**Kick-off: self-driving rack carrier**

Small factories and assembly shops want to move stock racks without a forklift or a fixed conveyor. We will sell them, from our catalogue, an autonomous mobile robot that drives under a rack, lifts it, carries it and sets it down. Plan on 100 a year. It is a mid-priced product: cost matters, but a buyer with one robot and no specialist must be able to keep it running.

**Racks**
- Up to 300 kg with the rack. The load's centre lies within 100 mm of the middle of the deck and up to 1.0 m above the floor.
- Underside 475 mm above the floor; legs 750 mm apart inside.
- The bottom frame has a central opening of 350 by 700 mm, clear for 40 mm upwards, for locating.
- Pick up a rack that stands 15 mm out of place. Raise its feet at least 15 mm, within 10 s.
- A power cut or a broken drive part must not drop the load.

**Travel**
- 1 m/s laden with one end leading. The other direction is only for leaving racks and the charger, and may be slow.
- Start laden on a 5% ramp.
- Dry, sealed indoor floors, flat within 6 mm under the robot.
- Length up to 1,100 mm; turn on the spot within a 1,250 mm circle.
- Own mass up to 150 kg, for goods lifts.

**Energy**
- Five hours between charges, driving half the time.
- It charges itself at our station: three sprung contacts 42 mm apart, about 270 mm above the floor, 58 V and 20 A.
- One person can change the battery.

**Safety and use**
- ISO 3691-4 applies. People walk beside it.
- A stop button at each end, a screen for the operator, and status lights seen from all sides.

Processes and suppliers are open.

## Design

**What the brief comes down to**

I size the drive for 450 kg: 300 kg of load and the full 150 kg allowed for the robot. Starting up a 5% ramp at 0.5 m/s² takes 221 N for the slope, 225 N to accelerate and about 66 N of rolling drag (1.5%), so 512 N. The lift must raise 300 kg and a deck of about 30 kg: 330 × 9.81 = 3.24 kN. An off-centre load adds 2,943 N × 0.1 m = 294 N m.

**1. Grip that grows with the load**

Two drive wheels on the middle line turn the robot on the spot, with castors at the corners. The question is what presses the drive wheels down.

- *Springs* must suit the empty robot. If they took half of its 120 kg, the wheels would carry 590 N and pull 350 N at a friction of 0.6. That fails the ramp.
- *Rockers* share the load by leverage. Each drive wheel and the front castor on its side hang on one beam, pivoted 175 mm ahead of the axle. I choose these.

With the rear end leading, the front castor touches 195 mm from the pivot, so the wheel gets 195/370 = 53% of the pivot's load. The worst case is a load 100 mm towards the leading end. The pivots then carry 220/495 of the load and some 65 kg of the robot, about 198 kg. The drive torque, which the beam takes up, lifts the wheels a little: at the limit of grip they keep 195 / (370 + 0.6 × 75) = 47%. That leaves 198 × 0.47 × 9.81 × 0.6 = 548 N of pull, against 512 N.

The pivot's place trades grip against pitching. With the load 1.0 m high and 100 mm towards the screen end, I estimate that the rear castors stay down to 1.6 m/s². The ramp start asks for 1.0.

The rockers are 30 mm aluminium 6061, on 20 mm pins. Rubber rings stop them at 3° each way.

**2. Wheel drives**

The 150 mm wheels need 512 × 0.075 / 2 = 19 N m each. A 400 W servo of 1.27 N m on a 20:1 gearhead gives 1.27 × 20 × 0.9 = 23 N m continuously. At 3,000 rpm it gives 1.18 m/s. The wheel bolts straight to the gearhead's flange, which runs in a crossed-roller bearing, so there is no separate axle. A dished hub brings the tyre inwards, but its middle still runs about 25 mm outside that bearing.

**3. A lift that holds without power**

- *A scissor* folded to 10° would need 3.24 / tan 10° = 18 kN of push.
- *One central ball screw* needs only the load plus guide drag. The 294 N m on guides 150 mm long gives 1.96 kN at each end; at a friction of 0.18 that is 0.71 kN, so 3.95 kN in all. I choose the screw and limit its drive to 4.5 kN continuous and 6 kN peak.

A 25 × 5 screw at 4.5 kN takes 4.0 N m. Through the 2:1 belt and the 10:1 gearhead that is 0.22 N m at a motor rated for 0.64.

The screw runs backwards under load with 3,240 × 0.005 / 2π = 2.6 N m. An 8 N m spring-applied brake therefore sits on the screw itself, below the belt. It is open only while the deck moves, so it holds a standing deck even if the belt breaks, and it closes at a power cut.

Four hardened 25 mm posts take the tilting moment. Equally shared, it is 74 N m each, or 56 MPa at the 24 mm spigot. The nut pushes through a rubber pad, so it carries weight and little tilt. Screw, brake, motor and guides share one machined bed.

**4. Stroke and locating**

The deck is 436 mm high and its locating blocks add 30. They pass 9 mm under the rack. A 60 mm stroke takes the deck to 496 mm, 21 mm above where the rack stood.

Eight acetal blocks fill the rack's opening to 346 by 694 mm, and take 30 of its 40 mm of clear height. Their outer slopes catch it up to 21 mm off across and 22 mm off along.

**5. A slot all round for the scanners**

The body has two tiers with an open slot between them, 192 to 234 mm high. Two 270° safety scanners hang in it at the rear corners, with their plane at 198 mm, and that end leads. A diagonal pair would see all round, but in both front corners the upper plate is cut away for a side distance sensor, just where a scanner's bracket would stand. The price is a screen end without rated sight: it leads at 0.1 m/s at most, after a sounder, with limited force.

Foam bumpers ring both ends, and six unrated distance sensors look under the scan plane. At the ends they miss the floor up to 205 mm ahead of the covers, where a foot could be met at 0.45 m/s. So the rear end, too, must start at 0.1 m/s, for the first 250 mm after each standstill; as modelled, it still gains 0.5 m/s² from rest. A fixed guard closes the gap under the raised deck. A ribbon switch under the deck's edge sends it up again if it meets a finger.

**6. Power and cables**

The 51.2 V, 30 Ah battery lies low in the belly pan and slides out behind a cover held by two screws. The drives, fuses, contactors and controllers sit on an 8 mm aluminium plate, which spreads their heat. Nothing electric rides on the deck. The wheel motors' cables hang in loops from clips, because the rockers swing only 3°. Diodes and a contactor keep the charging contacts dead away from the station.

**Making it, at 100 a year**

- *Frame and lift frame:* laser-cut steel plate and sawn tube, welded. Pivot holes, bed seats and post sockets are finished after welding, which would pull them out of line.
- *Covers:* 1.5 mm steel, laser-cut, folded and powder-coated. Press tools would not pay.
- *Deck skin:* aluminium 5052, 3 and 4 mm, to save weight.
- *Rockers and lift bed:* milled. *Hubs, pins and screw housing:* turned.
- *Tyres:* polyurethane, moulded onto the hubs.
- *Bought:* motors, gearheads, screw, guides, brake, castors, battery, drives, scanners.

**Assembly**

1. Weld, machine and coat the frame; bolt on the rear castors.
2. Build each rocker with its motor, wheel and castor; raise it and pin it from outside.
3. Slide in and clamp the battery.
4. Build the lift on its bed and lower it onto two dowels.
5. Fit the core panels and lower covers.
6. Load the upper plate on the bench and bolt it on.
7. Fit the band covers, bumpers and guard.
8. Lower the lift frame with its posts into the guides, screw it to the ball nut's holder and fit the stop washers from below.
9. Fit the deck and its blocks.

For service, a rocker comes down once the skirt, the motor's plugs, the pivot pin and the stop rod's lower nut and ring are off, and the lift lifts off as a unit once the deck and upper plate are away. Whether a buyer without a specialist can do this, and shim a scanner, is not shown: it takes written instructions and a trial with such a buyer.

**Check against the brief**

| Target | Verdict |
|---|---|
| 300 kg, 100 mm off centre | Lift force met by calculation: 3.95 kN needed, 4.5 available, enough even if the middles of the guides' bushes lie only 84 mm apart. The stresses in deck and frame are to be worked out |
| Under the rack, between its legs | Met: 466 mm high, 678 wide; on the worst floor the 9 mm above shrink to about 3 |
| 15 mm out of place | Reach met (21 mm); sliding under full load to be tested |
| Feet up 15 mm within 10 s | Met on a level floor: 21 mm, about 6 s. Missed with the robot in a 6 mm dip: 15 is left before tyres and nut pad give under the load, so step 4 below must add stroke for that as well |
| Load held | Met for a power cut, and for a belt or gearhead that breaks while the deck stands: 8 N m against 2.6. Missed if either breaks while the deck moves, as the brake is open and the motor's encoder does not see the fall, and for a broken ball nut: the rack would drop up to 21 mm to the floor. Step 1 below is to cure both |
| 1 m/s | Met: 1.18 m/s, rear end leading |
| 5% ramp | Met by calculation with the castors trailing: 548 N against 512, if the tyres reach the assumed friction of 0.6, which is to be measured. A start straight after reversing on the ramp, when they must first swing round, is open: their swivel drag is to be worked out, then the start tested |
| Floor flat within 6 mm | Rocker swing met (about 1.4° of 3°). Contact not assured: a load well to one side can unload one drive wheel, which step 4 below is to cure |
| 1,100 mm long, 1,250 mm circle | Met: 984 and 1,120 |
| 150 kg | Estimated at 120 kg; a sum of the parts gives 137. To be weighed |
| Five hours | About 6 h (1,536 Wh at some 245 W); to be tested. Aged to 80%, the battery gives just 5.0 h, so it should gain capacity when step 2 reshapes it |
| Station contacts | Met: 42 mm apart, 269 high, with a 25 A, 80 V fuse for the 20 A at 58 V |
| Battery change by one person | Met: 14 kg, two handles |
| Stops, screen, lights | Met: a stop button on each end, a 5 inch screen, a lamp on each corner and a light strip on each side |
| ISO 3691-4 | Missed so far: a 6 mm rise under the rear castors tilts the body by 6 in 495 mm. That lifts the scan plane from 198 to about 205 mm at the scanners, and by a further 12 mm for each metre ahead, above the lying test piece. The rest is to be tested |
| Cost | Not costed; prices for made and bought parts must be in before release |

**Weak spots**

- The scan plane lies only 2 mm under the top of the standard's 200 mm lying test piece, so the scanners need careful shimming, and no shimming makes up for an uneven floor.
- The distance sensors leave a strip close to each end unseen.
- The rigid body stands on four supports. On a twisted floor, a load well to one side can unload one rocker, whose wheel then hardly pulls or brakes.

**To be done next**

The model that follows has none of this yet, and all four hold up its release:

1. Replace the ball screw with a trapezoidal one that locks itself even in motion, and add a catch nut. A Tr 24 × 3 climbs 3 / (π × 22.5) = 0.042, which a friction of 0.041 stops; greased bronze on steel has about 0.1. At a friction of 0.15 it asks 0.56 N m of the motor's 0.64 and lifts in about 9 s. The nut's wear and heat, and the catch nut's seat in the holder, must be worked out.
2. Lower the scanners and the slot's floor until the plane meets the test piece on the worst floor, as far out as the field reaches; this costs frame depth and battery height, so the battery must grow wider to keep its five hours.
3. Run a switch strip low across the full width of both ends, ahead of the castors too, to stop the robot at a foot or hand while it starts at 0.1 m/s; at full speed no strip could. Program the rear end's slow start with it. The middle of the rear strip must unplug and come off with the battery's cover.
4. Spring the rear castors so that both drive wheels keep their grip. Their sag must be worked out, as it moves the scan plane and calls for more lift stroke, as does the give of tyres and nut pad: in a 6 mm dip there is none to spare.

design.py (build123d, millimetres) builds the pieces and their assembly, and ends with product, the parts list, where each made piece names the folder of its shop programs. Its other words: bodies: what moves as one, the first standing still; joins: how the copies of a body hold; joints: a tree, each at 0 in the pose drawn; stops: copies that meet at the end of a range; couples: gears, screws, belts and cables; rolls: how it runs on the floor; cables: drawn only; order: each copy with the way it comes from, and how far; show: about six seconds of the product at work; along: threaded on before the wire is fixed; carries: the load of its use; yearly: how many are made in a year; spec: the ratings, loads, sizes and flows of such a product; drives: what moves each axis; tools: tool points with their payload; unit: two parts of one bought reducer or screw. Part 1 of 5:

FILE: design.py
"""Rack-carrying mobile robot: two drive wheels that share bogies with the front castors, two rear castors, and a deck that a ball screw lifts."""
import math

from build123d import *


# ---- Body: x across, y from the screen end to the rear, z from the floor
HALF_W, HALF_L, CORNER_CUT = 325, 460, 65
SKIN, SEAM = 1.5, 1  # cover sheet and its inside bend radius; gap between two covers
EDGE_BREAK = 0.3  # chamfer that the programs cut on the open edges of pieces too large to tumble
Z_APRON, Z_CORNER, Z_LEDGE, Z_BAND, Z_BAND_TOP, Z_DECK = 34, 106, 192, 234, 334, 436
APRON_X, APRON_FOOT_X, APRON_R = 179, 100, 45
SKIRT_Y, SKIRT_FOOT_Y = 290, 212
SKIRT_RETURN = 20  # flange that stiffens the skirt's foot
VENT_PITCH = 10  # slots in the rear cover
TAB_X, TAB_Y, TAB_W, Z_TAB = 150, 270, 30, 120  # screws in the faces of apron and skirts
APRON_SCREW, SKIRT_SCREW = (TAB_X, 418), (293, TAB_Y)  # screws in the ledge
CORNER_SCREWS = [(200, 408), (293, 302)]
FLAT_HEAD = (8, 0.8)  # heads of the ledge's screws, which lie under the scan plane
FACET_X, Z_FACET, FACET_LEAN = 118, 96, 20
SCREEN_W, SCREEN_H, SCREEN_DEPTH, SCREEN_RIM, SCREEN_SCREW, Z_SCREEN = 124, 78, 26, 4, 40, 146
SCREEN_GASKET = 1.4  # foam 2 thick, as squeezed
LAMP_W, LAMP_H, LAMP_SCREW, Z_LAMP = 68, 32, 22, 164
CORE_X, CORE_Y, CORE_CUT, CORE_LEG = 248, 392, (170, 335), 35
CORE_SCREW_X, CORE_SCREW_Y, GREEN_X = 150, 315, 93
PANEL_X, PANEL_Y = 162, 255  # seams of the upper band
POST_W, POST_T, POST_HOLE, Z_PANEL_SCREW = 40, 16, 12, 293.5
WINDOW_AT, FRONT_WINDOW, SIDE_WINDOW = 46, (48, 238, 273), (56, 240, 286)  # from the seam; width, sill and head
Z_SENSOR, SENSOR_SCREW, SENSOR_LAMP, SENSOR_SLOT = 266, (12, 16), (13, -6), (13, 5)
SENSOR_DEPTH = 18
ISOLATOR_X, STOP_X, Z_CONTROLS = -118, 115, 269
SWITCH_HOLE, NOTCH_W, NOTCH_H = 22.3, 3.2, 24.1  # panel hole with key notch to IEC 60947-5-1
BUTTON_PITCH, Z_BUTTONS, LEGEND_T = 45, 274, 0.8
LEGEND_AT, DIAL_R, DIAL_SWEEP, DIAL_W, DIAL_DEPTH = (25, -2), 30, 74, 0.9, 0.3  # from the isolator's axis; the engraved arc that its pointer is read by
Z_BUMPER, BUMPER_H, BUMPER_T, RAIL_T, BUMPER_END = 320, 36, 12, 2, 222
BUMPER_DEPTH, BUMPER_STEP, BUMPER_NOSE = 30, 7, 26  # foam at the ends; how far its nose stands out from its foot, and how high it is
CONTROL_H = 16  # isolator and stop buttons stay this low, so the bumper gives 16 before they touch
EDGE_LEAD, EDGE_HOLE = 229, 6.4
POD_L, POD_H, POD_T, POD_SCREW, Z_POD = 190, 52, 12, 85, 292
STRIP_X, STRIP_Y, STRIP_LEAD = 285, 425, 15  # light strips
CHARGE_W, CHARGE_H, CHARGE_T, CHARGE_SCREW = 160, 50, 8, 72
CONTACT_XS, CONTACT_T, CONTACT_SCREW, TERMINAL_D, TERMINAL_L, PALM_T = (-42, 0, 42), 5, 9, 10, 15, 1.7  # plus, pilot and minus
SOCKET_PINS = [(-4, 0), (4, 0), (0, -5)]  # plus, minus and pilot of the service socket

# ---- Deck
DECK_X, DECK_Y, DECK_R, DECK_WALL, DECK_T, Z_DECK_WALL = 322, 457, 68, 3, 4, 343
TOP_X, TOP_Y, BORDER_X, BORDER_R = 249, 427, 297, 25
BLOCK_L, BLOCK_W, BLOCK_H, BLOCK_LAND, BLOCK_HEM, BLOCK_BORE, BLOCK_HOLE = 90, 27, 30, 8, 9, 12.5, (15, 27)
BLOCK_SEAT, BLOCK_SLEEVE, SLEEVE_FLANGE = 9, 8.5, 1
BLOCK_X, BLOCK_PITCH, BLOCK_Y = 146, 268, 320
STRAP_YS = (-390, -200, 0, 200, 390)  # straps of the carrier sheet
GUSSET_L, GUSSET_H, GUSSET_OFFSET = 80, 50, 15  # one under each strap, beside its screws
GUARD_GAP, GUARD_H = 12.5, 72
PINCH_W, PINCH_T, PINCH_LEAD = 14, 4, (317, 9)  # ribbon switch under the deck wall's edge

# ---- Frame
THIN, THICK, MEMBER_T, PAN_T = 3, 6, 4, 2  # plate
PAN_X, PAN_FLOOR_X, PAN_Y, PAN_LIP, Z_PAN, Z_KNEE = 150, 95, 457, 18, 38, 88
MEMBER_Y, MOTOR_GAP, MOTOR_GAP_R, KEEL_X = 440, 96, 8, 44
GROMMET, GROMMET_D = (405, Z_LAMP), 16  # y and z
OUTRIGGER_Y, OUTRIGGER_X, Z_OUTRIGGER = 200, 322.5, 55
SHELF_X, ANCHOR_LAND = 295, 18
LUG_T, LUG_R, LUG_BACK, Z_LUG_KNEE, Z_LUG_WEB, Z_NOTCH = 8, 18, -112, 125, 100, 136
CLIP_XS, CLIP_Y, Z_CLIP, CLIP_D, CLIP_T, CLIP_SCREW, CLIP_BAR_H = (69, 96), -117, 121, 6, 1.2, 11, 20
BAY_X, BAY_Y = 112, 392  # opening of the ledge frame
TIER_POST, TIER_POST_D, TIER_THREAD = (215, OUTRIGGER_Y), 20, 16
Z_UPPER, UPPER_T = 236, 8
Z_FRAME = Z_LEDGE - SKIN
Z_PAN_TOP, Z_PAN_FLOOR, Z_TIER = Z_FRAME - THIN, Z_PAN + PAN_T, Z_UPPER + UPPER_T
CORE_H = Z_UPPER - Z_FRAME
Z_CORE, Z_EDGE_SCREW = Z_FRAME + CORE_H / 2, Z_UPPER + UPPER_T / 2

# ---- Castors
CASTOR, CASTOR_D, CASTOR_W, CASTOR_FORK, CASTOR_TRAIL = (231, 345), 75, 55, 64, 25
CASTOR_H, CASTOR_PLATE, CASTOR_HOLE = 105, 5, 42

# ---- Drives
WHEEL_D, WHEEL_W, WHEEL_X, HUB_D, HUB_DISH, HUB_WEB = 150, 50, 270, 135, 122, (-8, 4)
WHEEL_PILOT, WHEEL_PCD = 40, 50
RIM_GROOVE_AT, RIM_GROOVE_W, RIM_GROOVE_D, PEG_D, PEGS = 16, 10, 132, 8, 8  # two grooves, each with a ring of holes; the tyre fills them
ROCKER_X, ROCKER_T, ROCKER_R, BOSS_R, TAIL_H, TAIL_END = 210, 30, 50, 22, 20, 146
# The pivots take 62% of the body and its load, and pass 53% of that to the wheels: 730 N on each tyre with 300 kg, 230 N empty.
# With that load 100 towards the screen and 1000 high, the rear castors stay down to 1.6 m/s2; a start on a 5% ramp asks 1.0.
PIVOT_Y, ROD_Y, ROCKER_SWING, ROD_HOLE = -175, 130, 3, 12
ROCKER_HOLES = [((-82, 4), 50), ((-132, 12), 25)]  # centre and diameter
NOSE_H, NOSE_END, NOSE_ROOT, NOSE_RISE, NOSE_SCREWS, BOGIE_SHELF_T = 24, -390, -285, -215, (-30, 0, 30), 12
GEAR_NOSE, GEAR_PCD, GEAR_BACK, WHEEL_RATIO = 70, 84, 24, 20
PIN_D, PIN_PLAY, PIN_HEAD, PIN_GROOVE, PIN_END, PIN_KEEPER, BUSH_D, BUSH_PRESS, BUSH_FLANGE = 20, 0.04, (42, 4), (19, 1.3), 4.5, 16, 23, 0.08, 1.5  # groove to DIN 471
BUSH_PLAY = 0.08  # the bush's bore over the pin's nominal size once it is pressed in: the middle of E10
STOP_RING_D, STOP_RING_T, ROD_L = 17, 6, 170
SERVO, SERVO_PILOT, SERVO_PCD, SERVO_SHAFT, SERVO_FLANGE = 60, 50, 70, 14, 8  # 60 mm servo flange
WHEEL_SERVO_L, LIFT_SERVO_L = 128, 100
Z_AXLE, BOGIE_X = WHEEL_D / 2, ROCKER_X + ROCKER_T / 2
LUG_GAP = ROCKER_T + 2 * BUSH_FLANGE + 0.5
LUG_SPAN, NOSE_SOLE = LUG_GAP + 2 * LUG_T, CASTOR_H + BOGIE_SHELF_T - Z_AXLE
STOP_GAP = round((ROD_Y - PIVOT_Y + STOP_RING_D / 2) * math.tan(math.radians(ROCKER_SWING)), 1)

# ---- Lift
STROKE, LEAD, SCREW_D, LIFT_RATIO, LIFT_GEAR_L = 60, 5, 25, 10, 75
BED_X, BED_Y, BED_NOSE, BED_T, BED_PAD = 150, 62, 185, 18, 60
SEAT_X, SEAT_W, SEAT_L, SEAT_T, SEAT_SCREWS, DOWEL_Y, DOWEL_D = 132, 24, 230, 9, (-100, 0, 100), 50, 6  # faced level after welding
HOUSING_D, HOUSING_PILOT, HOUSING_PCD, HOUSING_BORE, Z_HOUSING = 94, 62, 80, 40, 201
BEARING_BORE, BEARING_D, BEARING_W, Z_BEARING = 20, 47, 14, 211  # 7204
RELIEF_D, RELIEF_W, Z_RELIEF = 18.4, 3, Z_BEARING - 2  # DIN 76 undercut of the lock nut's M20 x 1; it ends under the bearing
NUT_D, NUT_L, NUT_FLANGE_D, NUT_FLANGE_T, NUT_PCD, Z_NUT = 40, 51, 62, 10, 51, 270  # DIN 69051 nut 25 x 5
NUT_ANGLES = (0, 45, 135, 180, 225, 315)
HOLDER_D, HOLDER_BORE, HOLDER_PCD, HOLDER_SPIGOT, HOLDER_SEAT = 68, 30, 54, 5, NUT_L - NUT_FLANGE_T + 2
BELT_PITCH, BELT_W, BELT_TEETH, BIG_TEETH, SMALL_TEETH = 5, 15, 90, 48, 24  # HTD 5M
BELT_BACK, BELT_LAND, BELT_TOOTH = 1.17, 0.57, [(0.55, 1.9), (1.05, 1.6), (1.4, 0.95), (1.55, 0)]
Z_PULLEY, PULLEY_HUB, PULLEY_FLANGE, PULLEY_FACE, PULLEY_BORE = 191, 8, 1.5, 17, 17
Z_BRAKE, BRAKE_D, BRAKE_L, BRAKE_PCD, BRAKE_BORE = 153, 103, 43, 90, 14
BRAKE_PLATE, BRAKE_SPACER, SPACER_D, SPIGOT_D, SPIGOT_L, SPIGOT_SEAT = (124, 108), (52, 42), 14, 10, 2.5, 3
MOTOR_SLOT, MOTOR_SLOT_L = (47, 25), 20
GUIDE, GUIDE_D, GUIDE_BUSH_D, GUIDE_BUSH_L, GUIDE_PILOT, GUIDE_PCD, PAD_T = (170, 90), 25, 40, 150, 20, 51, 12
GUIDE_THREAD, GUIDE_FLATS, GUIDE_FLATS_L, SOCKET_D, SOCKET_L, SOCKET_PLAY, STOP_WASHER_D = 24, 22, 10, 24, 32, 0.02, 30
TUBE_H, TUBE_W, TUBE_WALL, TUBE_X, TUBE_L, TUBE_VENT, CROSS_Y = 60, 30, 2, 205, 880, 6.5, 55
HUB_PLATE, HUB_T, NUT_PAD_T, POST_PAD, POST_PAD_H, CARRIER_T = (130, 120), 8, 8, 40, 42, 2
FLAG_X, FLAG_W, SWITCH_GAP, SWITCH_X, SWITCH_FOOT, SWITCH_SETTING = 40, 24, 1.5, 64, (90, 14), 3
CROSS_YS = (STRAP_YS[1], -CROSS_Y, CROSS_Y, STRAP_YS[3])
Z_BED = Z_FRAME + SEAT_T
Z_BED_TOP, Z_CAP = Z_BED + BED_T, Z_BEARING + 2 * BEARING_W
Z_CARRIER = Z_DECK - DECK_T - CARRIER_T
Z_HUB, Z_POST_FOOT = Z_CARRIER - TUBE_H - HUB_T, Z_BED_TOP - GUIDE_PILOT - STROKE
Z_POST_PAD = Z_BED_TOP - GUIDE_PILOT + GUIDE_BUSH_L + PAD_T
HOLDER_L, GUIDE_L = Z_HUB - NUT_PAD_T - Z_NUT - NUT_FLANGE_T, Z_POST_PAD + SOCKET_L - Z_POST_FOOT
SPACER_L = Z_BED - Z_BRAKE - THICK
Z_SWITCHES = (Z_NUT - THICK / 2, Z_NUT - THICK / 2 + STROKE)
BIG_R, SMALL_R = (n * BELT_PITCH / math.tau for n in (BIG_TEETH, SMALL_TEETH))
BELT_RUN = (BELT_TEETH * BELT_PITCH - math.pi * (BIG_R + SMALL_R)) / 4
BELT_SPAN = BELT_RUN + math.sqrt(BELT_RUN**2 - (BIG_R - SMALL_R) ** 2 / 2)

# ---- Electrics: the battery lies in the pan, all else on the upper plate, with fuses and contactors under the deck's top plate
BATTERY, BATTERY_Y, BATTERY_PLUG, HANDLE = (180, 340, 138), 245, (100, 100, 80), (62, 31, 20, 120)  # plug: where it meets its socket; handles: x, reach, ends
CLAMP_W, CLAMP_FOOT, CLAMP_LIP, CLAMP_SCREW, CLAMP_PAD = 70, 28, 28, (22, 18), 4  # the pad is foam 6 thick, as squeezed
SERVO_DRIVES, CHOPPER_AT, CONVERTER_AT = [(-272, -90), (-222, -90), (272, -90)], (222, -90), (-250, 100)  # left wheel, lift, right wheel
UNIT_H, UNIT_FOOT, UNIT_PLUGS = 70, 70, [(-4, y) for y in range(-50, 51, 25)]
CONTACTORS, CONTACTOR_FOOT, CONTACTOR_STUD, CONTACTOR_H = [(-155, -335), (-155, -265), (160, 375)], 25, 11, 58  # two for the drives, one for the charge
FUSES, MINUS_BAR, FUSE_FOOT, FUSE_STUD, FUSE_H = [(165, 285), (-100, -275), (218, 110)], (108, 285), 36, 19, 32  # main, converter and charge
DIODE_AT, DIODE_FOOT, DIODE_H, DIODE_STUDS = (80, 427), 15, 14, [(-7, 7), (7, 7), (0, -7)]  # SOT-227; anodes of dock and socket, cathode
SOUNDER_AT, SOUNDER_D, SOUNDER_FOOT = (215, -365), 40, 25  # behind the front right window
RESISTOR_AT, RESISTOR_L, RESISTOR_FEET = (-220, -280), 50, [(-11, -20), (11, 20)]
POWER_BOARD, POWER_BOARD_AT = (100, 76), (-25, -275)
POWER_STUDS, POWER_OUTLETS, POWER_RETURN = [(-28, 22), (28, 22)], [(x, -27) for x in (-30, -10, 10, 30)], (43, 0)
LAMP_BOARD, LAMP_BOARD_AT, LAMP_FEED, LAMP_LINK = (120, 80), (105, -275), (-53, -10), (53, -10)
LAMP_OUTLETS, LAMP_INLETS = [(x, -33) for x in range(-42, 43, 12)], [(-53, 10), (-42, 33), (-30, 33), (53, 10)]
BOARD_T, BOARD_EDGE, STANDOFF_H = 1.6, 5, 10
COMPUTER_Y, COMPUTER_FOOT, COMPUTER_PLUGS = 130, (92, 40), [(x, s * 56) for s in (-1, 1) for x in range(-60, 61, 30)]
DIN_X, DIN_Y, DIN_SCREW, MODULE_L, SLIM_W = -42, 290, 120, 90, 17.5
RELAY_X, SAFETY_X, NETWORK_X, LIFT_RELAY_X, PILOT_X = -136, -70, 1, 35, 55
SCANNER, SCANNER_W, SCANNER_H, SCANNER_HOLE, SCANNER_HEAD = (262, 394), 80, 58, 33, 68
Z_SCAN, SCAN_DEPTH = 198, 28  # the scan plane is level, 6 over the ledge and under the 200 of ISO 3691-4
SCANNER_WELL_D, SCANNER_RELIEF_D = 66, 76  # round the window's tip: in the ledge frame, and in the cover over it
BRACKET_T, BRACKET_W, BRACKET_BACK, BRACKET_FOOT, BRACKET_SCREW = 4, 110, 62, 34, (40, -85)
Z_SCANNER_SEAT = Z_SCAN + SCAN_DEPTH + SCANNER_H

PITCH = {3: 0.5, 4: 0.7, 5: 0.8, 6: 1, 8: 1.25, 10: 1.5}
CLEAR = {3: 3.4, 4: 4.5, 5: 5.5, 6: 6.6, 8: 9, 10: 11}
CLINCH = {4: 5.4, 6: 8.7}  # holes of self-clinching nuts
QUADS = [(-1, -1), (1, -1), (1, 1), (-1, 1)]  # front left, front right, rear right, rear left
SIDES = (-1, 1)
UP, DOWN = (0, 0, 1), (0, 0, -1)
ON, UNDER = (Align.CENTER, Align.CENTER, Align.MIN), (Align.CENTER, Align.CENTER, Align.MAX)


# ================================================================ places and patterns
def at(point, up=UP, along=None):
    """A place with its z along up and its x along along."""
    return Location(Plane(origin=point, x_dir=along, z_dir=up))


def four(x, y, centre=(0, 0)):
    return [(centre[0] + sx * x, centre[1] + sy * y) for sx, sy in QUADS]


def two(x, y=0):
    return [(-x, y), (x, y)]


def circle_of(pcd, angles):
    return [(pcd / 2 * math.cos(math.radians(a)), pcd / 2 * math.sin(math.radians(a))) for a in angles]


def level(points, z, up=UP):
    return [at((x, y, z), up, (1, 0, 0)) for x, y in points]


def either_hand(z, thickness):
    """The four places of a piece that is drawn for the rear right corner and turned over for the other hand."""
    return [at((0, 0, z + thickness * (sx != sy)), (0, 0, sx * sy), (sx, 0, 0)) for sx, sy in QUADS]


def board_holes(size, centre=(0, 0)):
    return four(size[0] / 2 - BOARD_EDGE, size[1] / 2 - BOARD_EDGE, centre)


def wall(sx, sy, x=HALF_W, y=HALF_L):
    """An outer face at floor level: x to the right as seen from outside, y up, z outward. Two signs give a chamfer."""
    cut = CORNER_CUT / 2 if sx and sy else 0
    return at((sx * (x - cut), sy * (y - cut), 0), (sx, sy, 0), (-sy, sx, 0))


TURNS = [Rot(0, 0, 0), Rot(0, 0, 180)]
FRONT, REAR, LEFT, RIGHT = wall(0, -1), wall(0, 1), wall(-1, 0), wall(1, 0)
CORE_WALLS = [wall(sx, sy, CORE_X, CORE_Y) for sx, sy in ((0, -1), (0, 1), (-1, 0), (1, 0))]
FACET_SLOPE = math.tan(math.radians(FACET_LEAN))
FACET = FRONT * Pos(0, Z_SCREEN, (Z_FACET - Z_SCREEN) * FACET_SLOPE) * Rot(-FACET_LEAN, 0, 0)
BAND = [(FRONT, PANEL_X), (REAR, PANEL_X), (LEFT, PANEL_Y), (RIGHT, PANEL_Y)]  # each face with its seams
BAND_POSTS = [face * Pos(s * seam, Z_TIER, -SKIN - POST_T / 2) * Rot(-90, 0, 0) for face, seam in BAND for s in SIDES]
BAND_POST_SPOTS = [(p.position.X, p.position.Y) for p in BAND_POSTS]
EDGE_SCREWS = [face * Pos(s * (seam - POST_HOLE), Z_EDGE_SCREW) for face, seam in BAND for s in SIDES]
WINDOWS = [(FRONT, -1, PANEL_X), (FRONT, 1, PANEL_X), (LEFT, 1, PANEL_Y), (RIGHT, -1, PANEL_Y), (REAR, -1, PANEL_X), (REAR, 1, PANEL_X)]
SCANNER_MOUNTS = [Pos(s * SCANNER[0], SCANNER[1], Z_TIER) for s in SIDES]
SCANNER_SEAT = Pos(0, 0, Z_SCANNER_SEAT - Z_TIER)
SCANNERS = [mount * SCANNER_SEAT * Rot(0, 0, -45 * s) * Pos(0, 0, -SCANNER_H) for mount, s in zip(SCANNER_MOUNTS, SIDES)]
BRACKET_FEET = [(x + u, y + v) for x, y in two(*SCANNER) for u, v in two(*BRACKET_SCREW)]
DIAGONALS = (45, 135, 225, 315)
SERVO_HOLES, GEAR_HOLES, WHEEL_HOLES = circle_of(SERVO_PCD, DIAGONALS), circle_of(GEAR_PCD, (0, 90, 180, 270)), circle_of(WHEEL_PCD, range(0, 360, 60))
PEG_HOLES = [at((x, y, s * RIM_GROOVE_AT), (x, y, 0), UP) for s in SIDES for x, y in circle_of(HUB_D, range(0, 360, 360 // PEGS))]
HOUSING_HOLES, HOLDER_HOLES = circle_of(HOUSING_PCD, DIAGONALS), circle_of(HOLDER_PCD, DIAGONALS)
NUT_HOLES, BRAKE_HOLES, BUSH_HOLES = circle_of(NUT_PCD, NUT_ANGLES), circle_of(BRAKE_PCD, (90, 210, 330)), circle_of(GUIDE_PCD, DIAGONALS)
BUSH_SPOTS = [(x + u, y + v) for x, y in four(*GUIDE) for u, v in BUSH_HOLES]
BED_SCREWS, DOWELS = [(s * SEAT_X, y) for s in SIDES for y in SEAT_SCREWS], [(s * SEAT_X, s * DOWEL_Y) for s in SIDES]
LEDGE_SCREWS = four(*APRON_SCREW)[:2] + [p for spot in (SKIRT_SCREW, *CORNER_SCREWS) for p in four(*spot)]
CLAMP_SCREWS = four(CLAMP_SCREW[0], BATTERY[1] / 2 + CLAMP_SCREW[1], (0, BATTERY_Y))
POWER_FEET = [(x, y + s * UNIT_FOOT) for x, y in (*SERVO_DRIVES, CHOPPER_AT, CONVERTER_AT) for s in SIDES] + [(x + s * CONTACTOR_FOOT, y) for x, y in CONTACTORS for s in SIDES]
POWER_FEET += [(x, y + s * FUSE_FOOT) for x, y in (*FUSES, MINUS_BAR) for s in SIDES] + [(RESISTOR_AT[0] + x, RESISTOR_AT[1] + y) for x, y in RESISTOR_FEET]
POWER_FEET += [(x + s * foot, y) for (x, y), foot in ((DIODE_AT, DIODE_FOOT), (SOUNDER_AT, SOUNDER_FOOT)) for s in SIDES]
SWITCH_SCREWS = [(SWITCH_FOOT[0], s * SWITCH_FOOT[1]) for s in SIDES]
TIER_FEET = POWER_FEET + four(*COMPUTER_FOOT, (0, COMPUTER_Y)) + SWITCH_SCREWS
DIN_SCREWS = [(DIN_X + s * DIN_SCREW, DIN_Y) for s in SIDES]
BOARD_SPOTS = board_holes(POWER_BOARD, POWER_BOARD_AT) + board_holes(LAMP_BOARD, LAMP_BOARD_AT)
TERMINAL_SPOTS, CONTACT_SPOTS = ([(x, s * CONTACT_SCREW) for x in CONTACT_XS] for s in (1, -1))
BLOCKS = [turn * place for turn in TURNS for place in (*(Pos(BLOCK_X, k * BLOCK_PITCH) for k in (-1, 0, 1)), Pos(0, BLOCK_Y) * Rot(0, 0, 90))]
BLOCK_SPOTS = [tuple((p * Pos(BLOCK_HOLE[0], s * BLOCK_HOLE[1])).position)[:2] for p in BLOCKS for s in SIDES]
BORDER_MID, BORDER_YS = (TOP_X + SEAM + BORDER_X) / 2, STRAP_YS[::2]
TOP_SCREWS = [(s * (TOP_X - 11), y) for s in SIDES for y in BORDER_YS] + [(0, s * (TOP_Y - 12)) for s in SIDES]
BORDER_SCREWS = [(s * BORDER_MID, y) for s in SIDES for y in BORDER_YS]
RIM_SCREWS = four(BORDER_X + 11, STRAP_YS[3]) + four(150, TOP_Y + 13)
DECK_SCREWS = RIM_SCREWS + TOP_SCREWS + BORDER_SCREWS


# ================================================================ features
def strip(points, t, r):
    """Section of sheet t thick, lying to the left of the line through points, with bends of inside radius r."""
    line = [Vector(p) for p in points]
    ways = [(b - a).normalized() for a, b in zip(line, line[1:])]
    lefts = [Vector(-w.Y, w.X) for w in (ways[0], *ways, ways[-1])]
    other = [p + (a + b) * (t / (1 + a.dot(b))) for p, a, b in zip(line, lefts, lefts[1:])]
    with BuildSketch() as section:
        Polygon(*line, *other[::-1], align=None)
        for k in range(1, len(line) - 1):
            inside, outside = (other[k], line[k]) if ways[k - 1].cross(ways[k]).Z > 0 else (line[k], other[k])
            fillet(section.vertices().sort_by_distance(inside)[0], r)
            fillet(section.vertices().sort_by_distance(outside)[0], r + t)
    return section.sketch


def holes(points, d):
    """Round holes in the open sketch."""
    with Locations(*points):
        Circle(d / 2, mode=Mode.SUBTRACT)


def windows(points, w, h, r):
    """Rounded windows in the open sketch."""
    with Locations(*points):
        RectangleRounded(w, h, r, mode=Mode.SUBTRACT)


def notched(points):
    """Holes in the open sketch for switches that must not turn in their panel."""
    holes(points, SWITCH_HOLE)
    with Locations(*points):
        Rectangle(NOTCH_W, NOTCH_H - SWITCH_HOLE / 2, align=(Align.CENTER, Align.MIN), mode=Mode.SUBTRACT)


def drilled(places, d, depth):
    """Holes in the open part, down the z of each place."""
    with Locations(*places):
        Cylinder(d / 2, depth, align=UNDER, mode=Mode.SUBTRACT)


def tapped(places, d, depth):
    """Blind threads, with three pitches of core hole under them."""
    drilled(places, d, depth)
    drilled(places, round(d - PITCH[d], 1), depth + 3 * PITCH[d])


def countersunk(places, d, depth):
    """Seats for ISO 10642 screws."""
    drilled(places, CLEAR[d], depth)
    with Locations(*places):
        Cone(CLEAR[d] / 2, 1.12 * d, 1.12 * d - CLEAR[d] / 2, align=UNDER, mode=Mode.SUBTRACT)


def turned(profile):
    """Revolves a half section of (radius, z) about z into the open part."""
    with BuildSketch(Plane.XZ) as half:
        Polygon(*profile, align=None)
    revolve(half.sketch, Axis.Z)


def disc(d, z0, z1, spots=((0, 0),), mode=Mode.ADD):
    with Locations(*level(spots, z0)):
        Cylinder(d / 2, z1 - z0, align=ON, mode=mode)


def block(w, h, z0, z1, r=0, spots=((0, 0),), mode=Mode.ADD):
    with BuildSketch(Plane.XY.offset(z0)) as plan:
        with Locations(*spots):
            RectangleRounded(w, h, r) if r else Rectangle(w, h)
    extrude(plan.sketch, z1 - z0, mode=mode)


def keyway(d, z, length):
    """DIN 6885 seat for a 5 x 5 key on the +x side of a shaft."""
    with BuildSketch(Plane.YZ.offset(d / 2 - 3)) as seat:
        with Locations((0, z)):
            SlotOverall(length, 5, rotation=90)
    extrude(seat.sketch, 5, mode=Mode.SUBTRACT)


def ring(outer, bore, thickness):
    with BuildPart() as p:
        with BuildSketch():
            Circle(outer / 2)
            holes([(0, 0)], bore)
        extrude(amount=thickness)
    return p.part


def u_wall(x, y, r, end, t, height):
    """An upright U round the +y end: outer faces at x and y, outer corner radius r, legs back to y = end."""
    with BuildPart() as p:
        extrude(strip([(x, end), (x, y), (-x, y), (-x, end)], t, r - t), height)
    return p.part


# ================================================================ welded frame
def make_belly_pan():
    """A trough whose lips lie inside the side members; its ends back the apron and the rear cover."""
    half = [(PAN_FLOOR_X, Z_PAN), (PAN_X - MEMBER_T, Z_KNEE), (PAN_X - MEMBER_T, Z_KNEE + PAN_LIP)]
    with BuildPart() as p:
        extrude(Plane.XZ * strip([(-x, z) for x, z in half[::-1]] + half, PAN_T, PAN_T), PAN_Y, both=True)
        block(2 * (PAN_X - KEEL_X), MOTOR_GAP, 0, Z_PAN_TOP, MOTOR_GAP_R, two(PAN_X), Mode.SUBTRACT)  # room for the wheel motors, and the way to the lift's brake and belt
        drilled(level(CLAMP_SCREWS, Z_PAN_FLOOR), CLINCH[6], PAN_T)
    return p.part


def make_side_member():
    """x runs along the robot, y is the height over the floor."""
    with BuildPart() as p:
        with BuildSketch():
            with Locations((0, Z_KNEE + THIN)):
                Rectangle(2 * MEMBER_Y, Z_PAN_TOP - Z_KNEE - THIN, align=(Align.CENTER, Align.MIN))
            windows([(0, Z_AXLE)], MOTOR_GAP, 100, 12)
            windows(two(APRON_SCREW[1], Z_PAN_TOP), 14, 14, 3)  # room for the ledge screws
            holes(two(*GROMMET), GROMMET_D)
        extrude(amount=-MEMBER_T)
    return p.part


def make_outrigger():
    """Carries a rear castor's shelf; its end backs the skirt."""
    reach = OUTRIGGER_X - PAN_X
    with BuildPart() as p:
        with BuildSketch() as s:
            Polygon((0, 90), (35, Z_OUTRIGGER), (reach, Z_OUTRIGGER), (reach, Z_PAN_TOP), (0, Z_PAN_TOP), align=None)
            fillet(s.vertices().group_by(Axis.Y)[0], 8)
            windows([(reach / 2, 147)], 125, 48, 14)
            holes([(x, 80) for x in (52, 96, 140)], 28)
        extrude(amount=THICK / 2, both=True)
    return p.part


def bogie_notch():
    """Cuts the rocker's way through a cross plate that starts at the side member."""
    windows([(BOGIE_X - PAN_X, Z_NOTCH / 2)], LUG_GAP, Z_NOTCH, 3)


def make_bogie_outrigger():
    """Bridges the rocker ahead of its pivot; its end backs the skirt."""
    reach, lug = OUTRIGGER_X - PAN_X, BOGIE_X - PAN_X + LUG_SPAN / 2
    with BuildPart() as p:
        with BuildSketch() as s:
            Polygon((0, Z_LUG_WEB), (lug + 8, Z_LUG_WEB), (reach - 28, Z_OUTRIGGER), (reach, Z_OUTRIGGER), (reach, Z_PAN_TOP), (0, Z_PAN_TOP), align=None)
            fillet(s.vertices().group_by(Axis.Y)[0], 8)
            bogie_notch()
            windows([(reach - 36, 138)], 42, 70, 14)
        extrude(amount=THICK / 2, both=True)
    return p.part


def make_lug_web():
    """Ties both lugs to the side member behind the pivot."""
    with BuildPart() as p:
        with BuildSketch() as s:
            with Locations((0, Z_LUG_WEB)):
                Rectangle(BOGIE_X - PAN_X + LUG_SPAN / 2 + 6, Z_PAN_TOP - Z_LUG_WEB, align=Align.MIN)
            chamfer(s.vertices().sort_by_distance((0, Z_PAN_TOP))[0], 8)  # room for the bead
            bogie_notch()
        extrude(amount=THIN / 2, both=True)
    return p.part


def make_pivot_lug():
    """The pin lies along z through the origin; the outrigger is at -x, the web at +x, the ledge at +y."""
    front, back, top = THICK / 2 - OUTRIGGER_Y - PIVOT_Y, LUG_BACK - PIVOT_Y, Z_PAN_TOP - Z_AXLE
    knees = [(front, Z_LUG_KNEE - Z_AXLE), (back, Z_LUG_WEB - Z_AXLE)]
    heel, toe = circle_of(2 * LUG_R, [math.degrees(math.atan2(y, x) - s * math.acos(LUG_R / math.hypot(x, y))) for (x, y), s in zip(knees, SIDES)])
    with BuildPart() as p:
        with BuildSketch() as s:
            with BuildLine():
                Polyline(toe, knees[1], (back, top), (front, top), knees[0], heel)
                ThreePointArc(heel, (0, -LUG_R), toe)
            make_face()
            chamfer(s.vertices().group_by(Axis.Y)[-1], 8)  # room for the beads
            holes([(0, 0)], PIN_D)
            holes([(0, PIN_KEEPER)], 5)
            holes([((front + back) / 2, top - 44)], 50)
        extrude(amount=LUG_T / 2, both=True)
    return p.part


def make_castor_shelf():
    start, end = OUTRIGGER_Y + THICK / 2, CASTOR[1] + 62
    with BuildPart() as p:
        with BuildSketch():
            Polygon((PAN_X, start), (SHELF_X, start), (SHELF_X, end - 15), (SHELF_X - 15, end), (PAN_X, end), align=None)
            holes(four(CASTOR_HOLE, CASTOR_HOLE, CASTOR), CLEAR[8])
            windows([(CASTOR[0] - 8, 252)], 105, 66, 14)
        extrude(amount=THICK)
    return p.part


def make_shelf_web():
    height = Z_PAN_TOP - CASTOR_H - THICK
    with BuildPart() as p:
        with BuildSketch() as s:
            Rectangle(135, height, align=Align.MIN)
            chamfer(s.vertices().group_by(Axis.X)[0], 8)  # room for the beads
            holes([(70, height / 2)], 36)
        extrude(amount=THIN / 2, both=True)
    return p.part


def make_rod_anchor():
    """Lies under the ledge, and takes the stop rod's thrust to side member and outrigger."""
    x, near, far = BOGIE_X + ANCHOR_LAND, ROD_Y - ANCHOR_LAND, OUTRIGGER_Y - THICK / 2
    with BuildPart() as p:
        with BuildSketch() as s:
            Polygon((PAN_X, near), (x, near), (x, far), (PAN_X, far), align=None)
            chamfer(s.vertices().sort_by_distance((PAN_X, far))[0], 8)  # room for the bead
            fillet(s.vertices().sort_by_distance((x, near))[0], ANCHOR_LAND)
            holes([(BOGIE_X, ROD_Y)], CLEAR[8])
        extrude(amount=THICK)
    return p.part


def make_clip_bar():
    """Ties the side members between the lug webs, and holds the wheel motors' cables above their loops."""
    with BuildPart() as p:
        with BuildSketch():
            Rectangle(2 * (PAN_X - MEMBER_T), CLIP_BAR_H)
            holes([spot for x in CLIP_XS for spot in two(x + CLIP_SCREW)], 4)
        extrude(amount=-MEMBER_T)
    return p.part


def make_bed_seat():
    with BuildPart() as p:
        with BuildSketch():
            RectangleRounded(SEAT_W, SEAT_L, 4)
            holes([(0, y) for y in SEAT_SCREWS], 6)
            holes([(0, DOWEL_Y)], DOWEL_D)
        extrude(amount=SEAT_T)
    return p.part


def make_ledge_frame():
    """Top plate of the frame; its eight tabs take the screws in the faces of the lower covers."""
    x, y, drop = HALF_W - 8, HALF_L - 8, Z_TAB - 12 - Z_PAN_TOP
    with BuildPart() as p:
        with BuildSketch() as s:
            Rectangle(2 * x, 2 * y)
            chamfer(s.vertices(), CORNER_CUT - 3)
            windows([(0, -HALF_L)], 2 * FACET_X + 10, 88, 6)  # the apron's facet leans in here
            windows([(0, 0)], 2 * BAY_X, 2 * BAY_Y, 15)
            windows(four(196, 272), 80, 100, 15)
            windows(two(280), 52, 2 * OUTRIGGER_Y - 30, 15)  # the skirts' flanges close these, so the tyres throw nothing into the slot
            holes(LEDGE_SCREWS, CLINCH[4])
            holes(BED_SCREWS + DOWELS, 8)  # room for tap and reamer
            holes(four(*GUIDE), STOP_WASHER_D + 5)
            holes(two(*SCANNER), SCANNER_WELL_D)
            holes(two(BOGIE_X, ROD_Y), 24)  # for the socket
            holes(CLAMP_SCREWS[2:], 14)  # for the driver
        extrude(amount=THIN)
        for turn in TURNS:
            for s in SIDES:
                end_tab = strip([(HALF_L - SKIN, drop), (HALF_L - SKIN, THIN), (y - 1, THIN)], THIN, THIN)
                extrude(turn * Plane.YZ.offset(s * TAB_X).location * end_tab, TAB_W / 2, both=True)
                side_tab = strip([(HALF_W - SKIN, drop), (HALF_W - SKIN, THIN), (x - 1, THIN)], THIN, THIN)
                extrude(turn * Plane.XZ.offset(s * TAB_Y).location * side_tab, TAB_W / 2, both=True)
        drilled([Pos(0, 0, -Z_PAN_TOP) * place for place in tab_screws()], CLINCH[4], 8)
    return p.part


def tab_screws():
    return [face * Pos(s * spot, Z_TAB) for face, spot in ((FRONT, TAB_X), (REAR, TAB_X), (LEFT, TAB_Y), (RIGHT, TAB_Y)) for s in SIDES]


def make_core_corner():
    """The grey corner inside the slot."""
    x, y = CORE_X - SKIN, CORE_Y - SKIN
    with BuildPart() as p:
        extrude(strip([(x, CORE_CUT[1] - CORE_LEG), (x, CORE_CUT[1]), (CORE_CUT[0], y), (CORE_CUT[0] - CORE_LEG, y)], THIN, THIN), CORE_H)
        drilled([at((x, CORE_SCREW_Y, CORE_H / 2), (1, 0, 0)), at((CORE_SCREW_X, y, CORE_H / 2), (0, 1, 0))], CLINCH[4], THIN)
    return p.part


def make_tier_post():
    r = TIER_POST_D / 2
    with BuildPart() as p:
        turned([(0, 0), (r - 0.5, 0), (r, 0.5), (r, CORE_H - 0.5), (r - 0.5, CORE_H), (0, CORE_H)])
        tapped([Pos(0, 0, CORE_H)], 8, TIER_THREAD)
    return p.part


# ================================================================ wheel drives
def make_rocker():
    """The bogie's beam: the axle lies at the origin, the castor under the nose at -x, the stop rod at +x; y is up. Both faces take a gearhead, so it serves both sides."""
    lean = math.asin((ROCKER_R - BOSS_R) / -PIVOT_Y)
    nx, ny, tail, crown = -math.sin(lean), math.cos(lean), TAIL_H / 2, NOSE_SOLE + NOSE_H
    shoulder, neck = ROCKER_R * math.sqrt(0.5), ROCKER_R * math.sqrt(2) - tail
    belly, knee = (ROCKER_R * nx, -ROCKER_R * ny), (PIVOT_Y - 8, (nx * (PIVOT_Y - 8) - ROCKER_R) / ny)
    with BuildPart() as p:
        with BuildSketch() as s:
            with BuildLine():
                CenterArc((0, 0), ROCKER_R, 45, 45)
                Polyline((0, ROCKER_R), (NOSE_RISE, ROCKER_R), (NOSE_ROOT, crown), (NOSE_END, crown), (NOSE_END, NOSE_SOLE), (NOSE_ROOT, NOSE_SOLE), knee, belly)
                ThreePointArc(belly, (0, -ROCKER_R), (shoulder, -shoulder))
                Polyline((shoulder, -shoulder), (neck, -tail), (TAIL_END, -tail), (TAIL_END, tail), (neck, tail), (shoulder, shoulder))
            make_face()
            fillet([v for v in s.vertices() if any(abs(v.X - x) < 0.01 for x in (neck, knee[0], NOSE_RISE, NOSE_ROOT))], 30)
            holes([(0, 0)], GEAR_NOSE)
            holes([(PIVOT_Y, 0)], BUSH_D)
            holes(GEAR_HOLES, 6)
            for centre, d in ROCKER_HOLES:
                holes([centre], d)
        extrude(amount=ROCKER_T)
        mouths = [e for e in p.edges().filter_by(GeomType.CIRCLE) if min(abs(e.radius - GEAR_NOSE / 2), abs(e.radius - BUSH_D / 2)) < 0.01]
        chamfer(mouths, 0.5)
        drilled([at((ROD_Y, tail, ROCKER_T / 2), (0, 1, 0))], ROD_HOLE, TAIL_H)
        drilled([at((x - CASTOR[1], crown, ROCKER_T / 2), (0, 1, 0)) for x in NOSE_SCREWS], CLEAR[8], NOSE_H)
    return p.part


def make_bogie_shelf():
    """Lies between a front castor, at the origin, and the rocker's nose."""
    with BuildPart() as p:
        with BuildSketch():
            RectangleRounded(2 * CASTOR_HOLE + 22, 2 * CASTOR_HOLE + 22, 10)
            holes(four(CASTOR_HOLE, CASTOR_HOLE) + [(BOGIE_X - CASTOR[0], y) for y in NOSE_SCREWS], 8)
        extrude(amount=BOGIE_SHELF_T)
    return p.part


def make_pivot_pin():
    """A screw through its head keeps it still in the lugs, so that only the bushes wear."""
    r, head, root, near, end = (PIN_D - PIN_PLAY) / 2, PIN_HEAD[0] / 2, PIN_GROOVE[0] / 2, LUG_SPAN + 0.5, LUG_SPAN + PIN_END
    far = near + PIN_GROOVE[1]
    with BuildPart() as p:
        turned([(0, -PIN_HEAD[1]), (head, -PIN_HEAD[1]), (head, 0), (r, 0), (r, near), (root, near), (root, far), (r, far), (r, end - 1), (r - 1, end), (0, end)])
        drilled([Pos(PIN_KEEPER, 0, 0)], CLEAR[5], PIN_HEAD[1])
    return p.part


def make_wheel_hub():
    """The grooves hold the tyre sideways, the holes in them drive it."""
    r, w, dish, pilot = HUB_D / 2, WHEEL_W / 2, HUB_DISH / 2, WHEEL_PILOT / 2
    with BuildPart() as p:
        turned([(pilot + 0.5, HUB_WEB[0]), (dish, HUB_WEB[0]), (dish, -w), (r, -w), (r, w), (dish, w), (dish, HUB_WEB[1]), (pilot, HUB_WEB[1]), (pilot, HUB_WEB[0] + 0.5)])
        with BuildSketch(Plane.XZ):
            with Locations(*[(r, s * RIM_GROOVE_AT) for s in SIDES]):
                Rectangle(HUB_D - RIM_GROOVE_D, RIM_GROOVE_W)
        revolve(axis=Axis.Z, mode=Mode.SUBTRACT)
        drilled(PEG_HOLES, PEG_D, r - dish + 1)
        drilled(level(WHEEL_HOLES, HUB_WEB[1]), CLEAR[6], HUB_WEB[1] - HUB_WEB[0])
    return p.part


def make_tyre():
    """Bonded to the blasted and primed rim; its sixteen pegs alone pass the peak of 68 N m, at 1.3 MPa of shear."""
    with BuildPart() as p:
        with BuildSketch(Plane.XZ) as tread:
            with Locations(((HUB_D + WHEEL_D) / 4, 0)):
                Rectangle((WHEEL_D - HUB_D) / 2, WHEEL_W)
            fillet(tread.vertices().group_by(Axis.X)[-1], 3)
            with Locations(*[(HUB_D / 2, s * RIM_GROOVE_AT) for s in SIDES]):
                Rectangle(HUB_D - RIM_GROOVE_D, RIM_GROOVE_W)
        revolve(axis=Axis.Z)
        with Locations(*PEG_HOLES):
            Cylinder(PEG_D / 2, (HUB_D - HUB_DISH) / 2 + 1, align=UNDER)
        Cylinder(HUB_DISH / 2, WHEEL_W, mode=Mode.SUBTRACT)
    return p.part


def make_stop_ring():
    return ring(STOP_RING_D, 7.6, STOP_RING_T)  # grips the rod


# ================================================================ lift
def make_lift_bed():
    """Faced on both sides and bored in one set-up: the one datum of the screw, its brake and the four guides."""
    with BuildPart() as p:
        with BuildSketch() as s:
            Rectangle(2 * BED_X, 2 * BED_Y)
            Rectangle(2 * BED_Y, BED_NOSE, align=(Align.CENTER, Align.MAX))
            with Locations(*two(SEAT_X)):
                Rectangle(2 * (BED_X - SEAT_X), 2 * GUIDE[1] + BED_PAD)
            with Locations(*four(*GUIDE)):
                Rectangle(BED_PAD, BED_PAD)
            fillet(s.vertices(), 12)
            holes([(0, 0)], HOUSING_PILOT)
            holes(four(*GUIDE), GUIDE_BUSH_D)
            windows([(0, -BELT_SPAN)], SERVO + 6, SERVO + 14, 7)
            holes(BED_SCREWS, CLEAR[6])
            holes(DOWELS, DOWEL_D + 0.2)
            with Locations(*four(*MOTOR_SLOT, (0, -BELT_SPAN))):  # the motor slides here to tighten the belt
                SlotOverall(MOTOR_SLOT_L, CLEAR[6], rotation=90, mode=Mode.SUBTRACT)
            holes(HOUSING_HOLES, 6)
            holes(four(*BRAKE_SPACER) + BUSH_SPOTS, 5)
        extrude(amount=BED_T)
        chamfer([e for e in p.edges().group_by(Axis.Z)[-1].filter_by(GeomType.CIRCLE) if e.radius > GUIDE_BUSH_D / 2 - 0.01], 0.5)
        drilled(level(four(*BRAKE_SPACER), 0, DOWN), SPIGOT_D, SPIGOT_SEAT)
    return p.part


def make_screw_housing():
    """z = 0 on the bed."""
    r, pilot, seat, bore = HOUSING_D / 2, (HOUSING_PILOT - PIN_PLAY) / 2, BEARING_D / 2, HOUSING_BORE / 2
    top, floor, foot = Z_CAP - Z_BED_TOP, Z_BEARING - Z_BED_TOP, Z_HOUSING - Z_BED_TOP
    with BuildPart() as p:
        turned([(bore, foot), (pilot - 1, foot), (pilot, foot + 1), (pilot, 0), (r, 0), (r, top - 0.5), (r - 0.5, top), (seat + 0.5, top), (seat, top - 0.5), (seat, floor), (bore, floor)])
        drilled(level(HOUSING_HOLES, top), CLEAR[6], top)
    return p.part


def make_bearing_cap():
    with BuildPart() as p:
        with BuildSketch():
            Circle(HOUSING_D / 2 + 3)
            holes([(0, 0)], HOUSING_BORE)
            holes(HOUSING_HOLES, CLEAR[6])
        extrude(amount=THICK)
    return p.part


def make_nut_holder():
    r, seat, bore, spigot, deep = HOLDER_D / 2, NUT_D / 2, HOLDER_BORE / 2, NUT_D / 2, HOLDER_SEAT
    top = HOLDER_L + HOLDER_SPIGOT
    with BuildPart() as p:
        turned([(seat + 0.5, 0), (r - 0.5, 0), (r, 0.5), (r, HOLDER_L), (spigot, HOLDER_L), (spigot, top - 1), (spigot - 1, top), (bore, top), (bore, deep), (seat, deep), (seat, 0.5)])
        tapped(level(NUT_HOLES, 0, DOWN), 6, 13)
        tapped(level(HOLDER_HOLES, HOLDER_L), 6, 13)
    return p.part


def make_nut_pad():
    """Rubber of 90 Shore A between holder and deck: the nut takes the weight, and none of the deck's tilt."""
    with BuildPart() as p:
        with BuildSketch():
            Circle(HOLDER_D / 2 + 2)
            holes([(0, 0)], NUT_D + 1)
            holes(HOLDER_HOLES, CLEAR[8])
        extrude(amount=NUT_PAD_T)
    return p.part


def make_motor_plate():
    with BuildPart() as p:
        with BuildSketch():
            RectangleRounded(2 * MOTOR_SLOT[0] + 22, 76, 6)
            holes([(0, 0)], SERVO_PILOT + 0.3)
            holes(SERVO_HOLES, CLEAR[5])
            holes(four(*MOTOR_SLOT), 6)
        extrude(amount=THICK)
    return p.part


def make_brake_plate():
    """Faced on both sides; the rotor bears on the lower one."""
    with BuildPart() as p:
        with BuildSketch():
            RectangleRounded(*BRAKE_PLATE, 8)
            holes([(0, 0)], 22)
            holes(BRAKE_HOLES, 5)
            holes(four(*BRAKE_SPACER), CLEAR[5])
        extrude(amount=THICK)
        drilled(level(four(*BRAKE_SPACER), THICK), SPIGOT_D, SPIGOT_SEAT)
    return p.part


def make_brake_spacer():
    """Its spigots centre the brake plate on the bed."""
    r, spigot, bore = SPACER_D / 2, (SPIGOT_D - PIN_PLAY) / 2, CLEAR[5] / 2
    end = [(bore, SPIGOT_L), (spigot - 0.5, SPIGOT_L), (spigot, SPIGOT_L - 0.5), (spigot, 0), (r, 0)]
    with BuildPart() as p:
        turned([(x, -z) for x, z in end] + [(x, SPACER_L + z) for x, z in end[::-1]])
    return p.part


def make_switch_flag():
    """Its tongue stands out from the nut and the holder, so that each end switch sees it at its own end of the stroke only."""
    with BuildPart() as p:
        with BuildSketch():
            Circle(NUT_FLANGE_D / 2 + 2)
            Rectangle(FLAG_X, FLAG_W, align=(Align.MIN, Align.CENTER))
            holes([(0, 0)], HOLDER_BORE)
            holes(NUT_HOLES, CLEAR[6])
        extrude(amount=THICK)
    return p.part


def make_switch_bracket():
    with BuildPart() as p:
        extrude(Plane.XZ * strip([(0, Z_SWITCHES[1] + 16 - Z_TIER), (0, 0), (SWITCH_FOOT[0] + 10 - SWITCH_X, 0)], THIN, THIN), 22, both=True)
        with BuildSketch(Plane.YZ):
            with Locations(*[(0, z - Z_TIER) for z in Z_SWITCHES]):
                SlotOverall(12.4 + 2 * SWITCH_SETTING, 12.4, rotation=90)
        extrude(amount=THIN, mode=Mode.SUBTRACT)
        drilled(level([(x - SWITCH_X, y) for x, y in SWITCH_SCREWS], THIN), CLEAR[4], THIN)
    return p.part

def make_guide_post():
    r, spigot, root = GUIDE_D / 2, (SOCKET_D - SOCKET_PLAY) / 2, GUIDE_L - SOCKET_L - 1
    with BuildPart() as p:
        turned([(0, 0), (r - 1, 0), (r, 1), (r, root), (spigot, root + 0.5), (spigot, GUIDE_L - 1), (spigot - 1, GUIDE_L), (0, GUIDE_L)])
        block(10, GUIDE_D, 0, GUIDE_FLATS_L, spots=two(GUIDE_FLATS / 2 + 5), mode=Mode.SUBTRACT)  # for the spanner
        tapped([at((0, 0, 0), DOWN), Pos(0, 0, GUIDE_L)], 10, GUIDE_THREAD)
    return p.part


def make_stop_washer():
    return ring(STOP_WASHER_D, CLEAR[10], THICK)


def make_rest_pad():
    return ring(GUIDE_BUSH_D + 4, GUIDE_D + 2, PAD_T)


def box_tube(length):
    with BuildPart() as p:
        with BuildSketch(Plane.YZ):
            RectangleRounded(TUBE_W, TUBE_H, 2 * TUBE_WALL)
            windows([(0, 0)], TUBE_W - 2 * TUBE_WALL, TUBE_H - 2 * TUBE_WALL, TUBE_WALL)
        extrude(amount=length / 2, both=True)
    return p.part


def make_long_tube():
    return box_tube(TUBE_L)


def make_cross_tube():
    with BuildPart() as p:
        add(box_tube(2 * TUBE_X - TUBE_W))
        drilled([Pos(110, 0, -TUBE_H / 2 + TUBE_WALL)], TUBE_VENT, TUBE_WALL)  # vent
    return p.part


def make_hub_plate():
    with BuildPart() as p:
        with BuildSketch():
            RectangleRounded(*HUB_PLATE, 8)
            holes([(0, 0)], HOLDER_BORE)
            holes(HOLDER_HOLES, CLEAR[8])  # the holder floats on its shoulder screws
        extrude(amount=HUB_T)
    return p.part


def make_post_pad():
    """A block in the corner of two tubes; its socket is bored after welding and takes the post's moment."""
    with BuildPart() as p:
        block(POST_PAD, POST_PAD, 0, POST_PAD_H)
        disc(SOCKET_D, 0, SOCKET_L, mode=Mode.SUBTRACT)
        chamfer(p.edges().group_by(Axis.Z)[0].filter_by(GeomType.CIRCLE), 0.5)
        drilled([Pos(0, 0, POST_PAD_H)], CLEAR[10], POST_PAD_H - SOCKET_L)
    return p.part


def make_gusset():
    """Carries the deck's overhang; the tube lies at -x, the carrier sheet at +y."""
    with BuildPart() as p:
        with BuildSketch() as s:
            Polygon((0, 0), (0, -GUSSET_H), (10, -GUSSET_H), (GUSSET_L, -10), (GUSSET_L, 0), align=None)
            chamfer(s.vertices().sort_by_distance((0, 0))[0], 6)  # room for the bead
        extrude(amount=THIN / 2, both=True)
    return p.part


def make_carrier_sheet():
    bars = (8 - TOP_Y, *CROSS_YS, TOP_Y - 8)
    with BuildPart() as p:
        with BuildSketch():
            RectangleRounded(2 * DECK_X - 14, 2 * DECK_Y - 14, DECK_R - 7)
            for a, b in zip(bars, bars[1:]):
                windows([(0, (a + b) / 2)], 2 * TUBE_X - TUBE_W - 8, b - a - TUBE_W - 8, 8)
            for a, b in zip(STRAP_YS, STRAP_YS[1:]):
                windows(two(262, (a + b) / 2), 64, b - a - 44, 20)
            holes(DECK_SCREWS, CLINCH[4])
        extrude(amount=CARRIER_T)
    return p.part


# ================================================================ deck
def make_deck_wall():
    return u_wall(DECK_X, DECK_Y, DECK_R, 0, DECK_WALL, Z_DECK - DECK_T - Z_DECK_WALL)


def make_deck_rim():
    with BuildPart() as p:
        with BuildSketch():
            RectangleRounded(2 * DECK_X, 2 * DECK_Y, DECK_R)
            windows([(0, 0)], 2 * (BORDER_X + SEAM), 2 * (TOP_Y + SEAM), BORDER_R + SEAM)
        extrude(amount=DECK_T)
        countersunk(level(RIM_SCREWS, DECK_T), 4, DECK_T)
    return p.part


def make_top_plate():
    with BuildPart() as p:
        with BuildSketch():
            RectangleRounded(2 * TOP_X, 2 * TOP_Y, 2)
            holes(BLOCK_SPOTS, CLEAR[6])
        extrude(amount=DECK_T)
        countersunk(level(TOP_SCREWS, DECK_T), 4, DECK_T)
    return p.part


def make_border_strip():
    with BuildPart() as p:
        with BuildSketch() as s:
            Rectangle(BORDER_X - TOP_X - SEAM, 2 * TOP_Y)
            fillet(s.vertices().group_by(Axis.X)[-1], BORDER_R)
        extrude(amount=DECK_T)
        countersunk(level([(0, y) for y in BORDER_YS], DECK_T), 4, DECK_T)
    return p.part


def make_locating_block():
    """The upright face lies at x = 0, the slope faces +x."""
    spots = [(BLOCK_HOLE[0], s * BLOCK_HOLE[1]) for s in SIDES]
    with BuildPart() as p:
        with BuildSketch(Plane.XZ):
            Polygon((0, 0), (BLOCK_W, 0), (BLOCK_W, BLOCK_HEM), (BLOCK_LAND, BLOCK_H), (0, BLOCK_H), align=None)
        extrude(amount=BLOCK_L / 2, both=True)
        drilled(level(spots, BLOCK_H), BLOCK_SLEEVE, BLOCK_H)
        drilled(level(spots, BLOCK_H), BLOCK_BORE, BLOCK_H - BLOCK_SEAT)
    return p.part
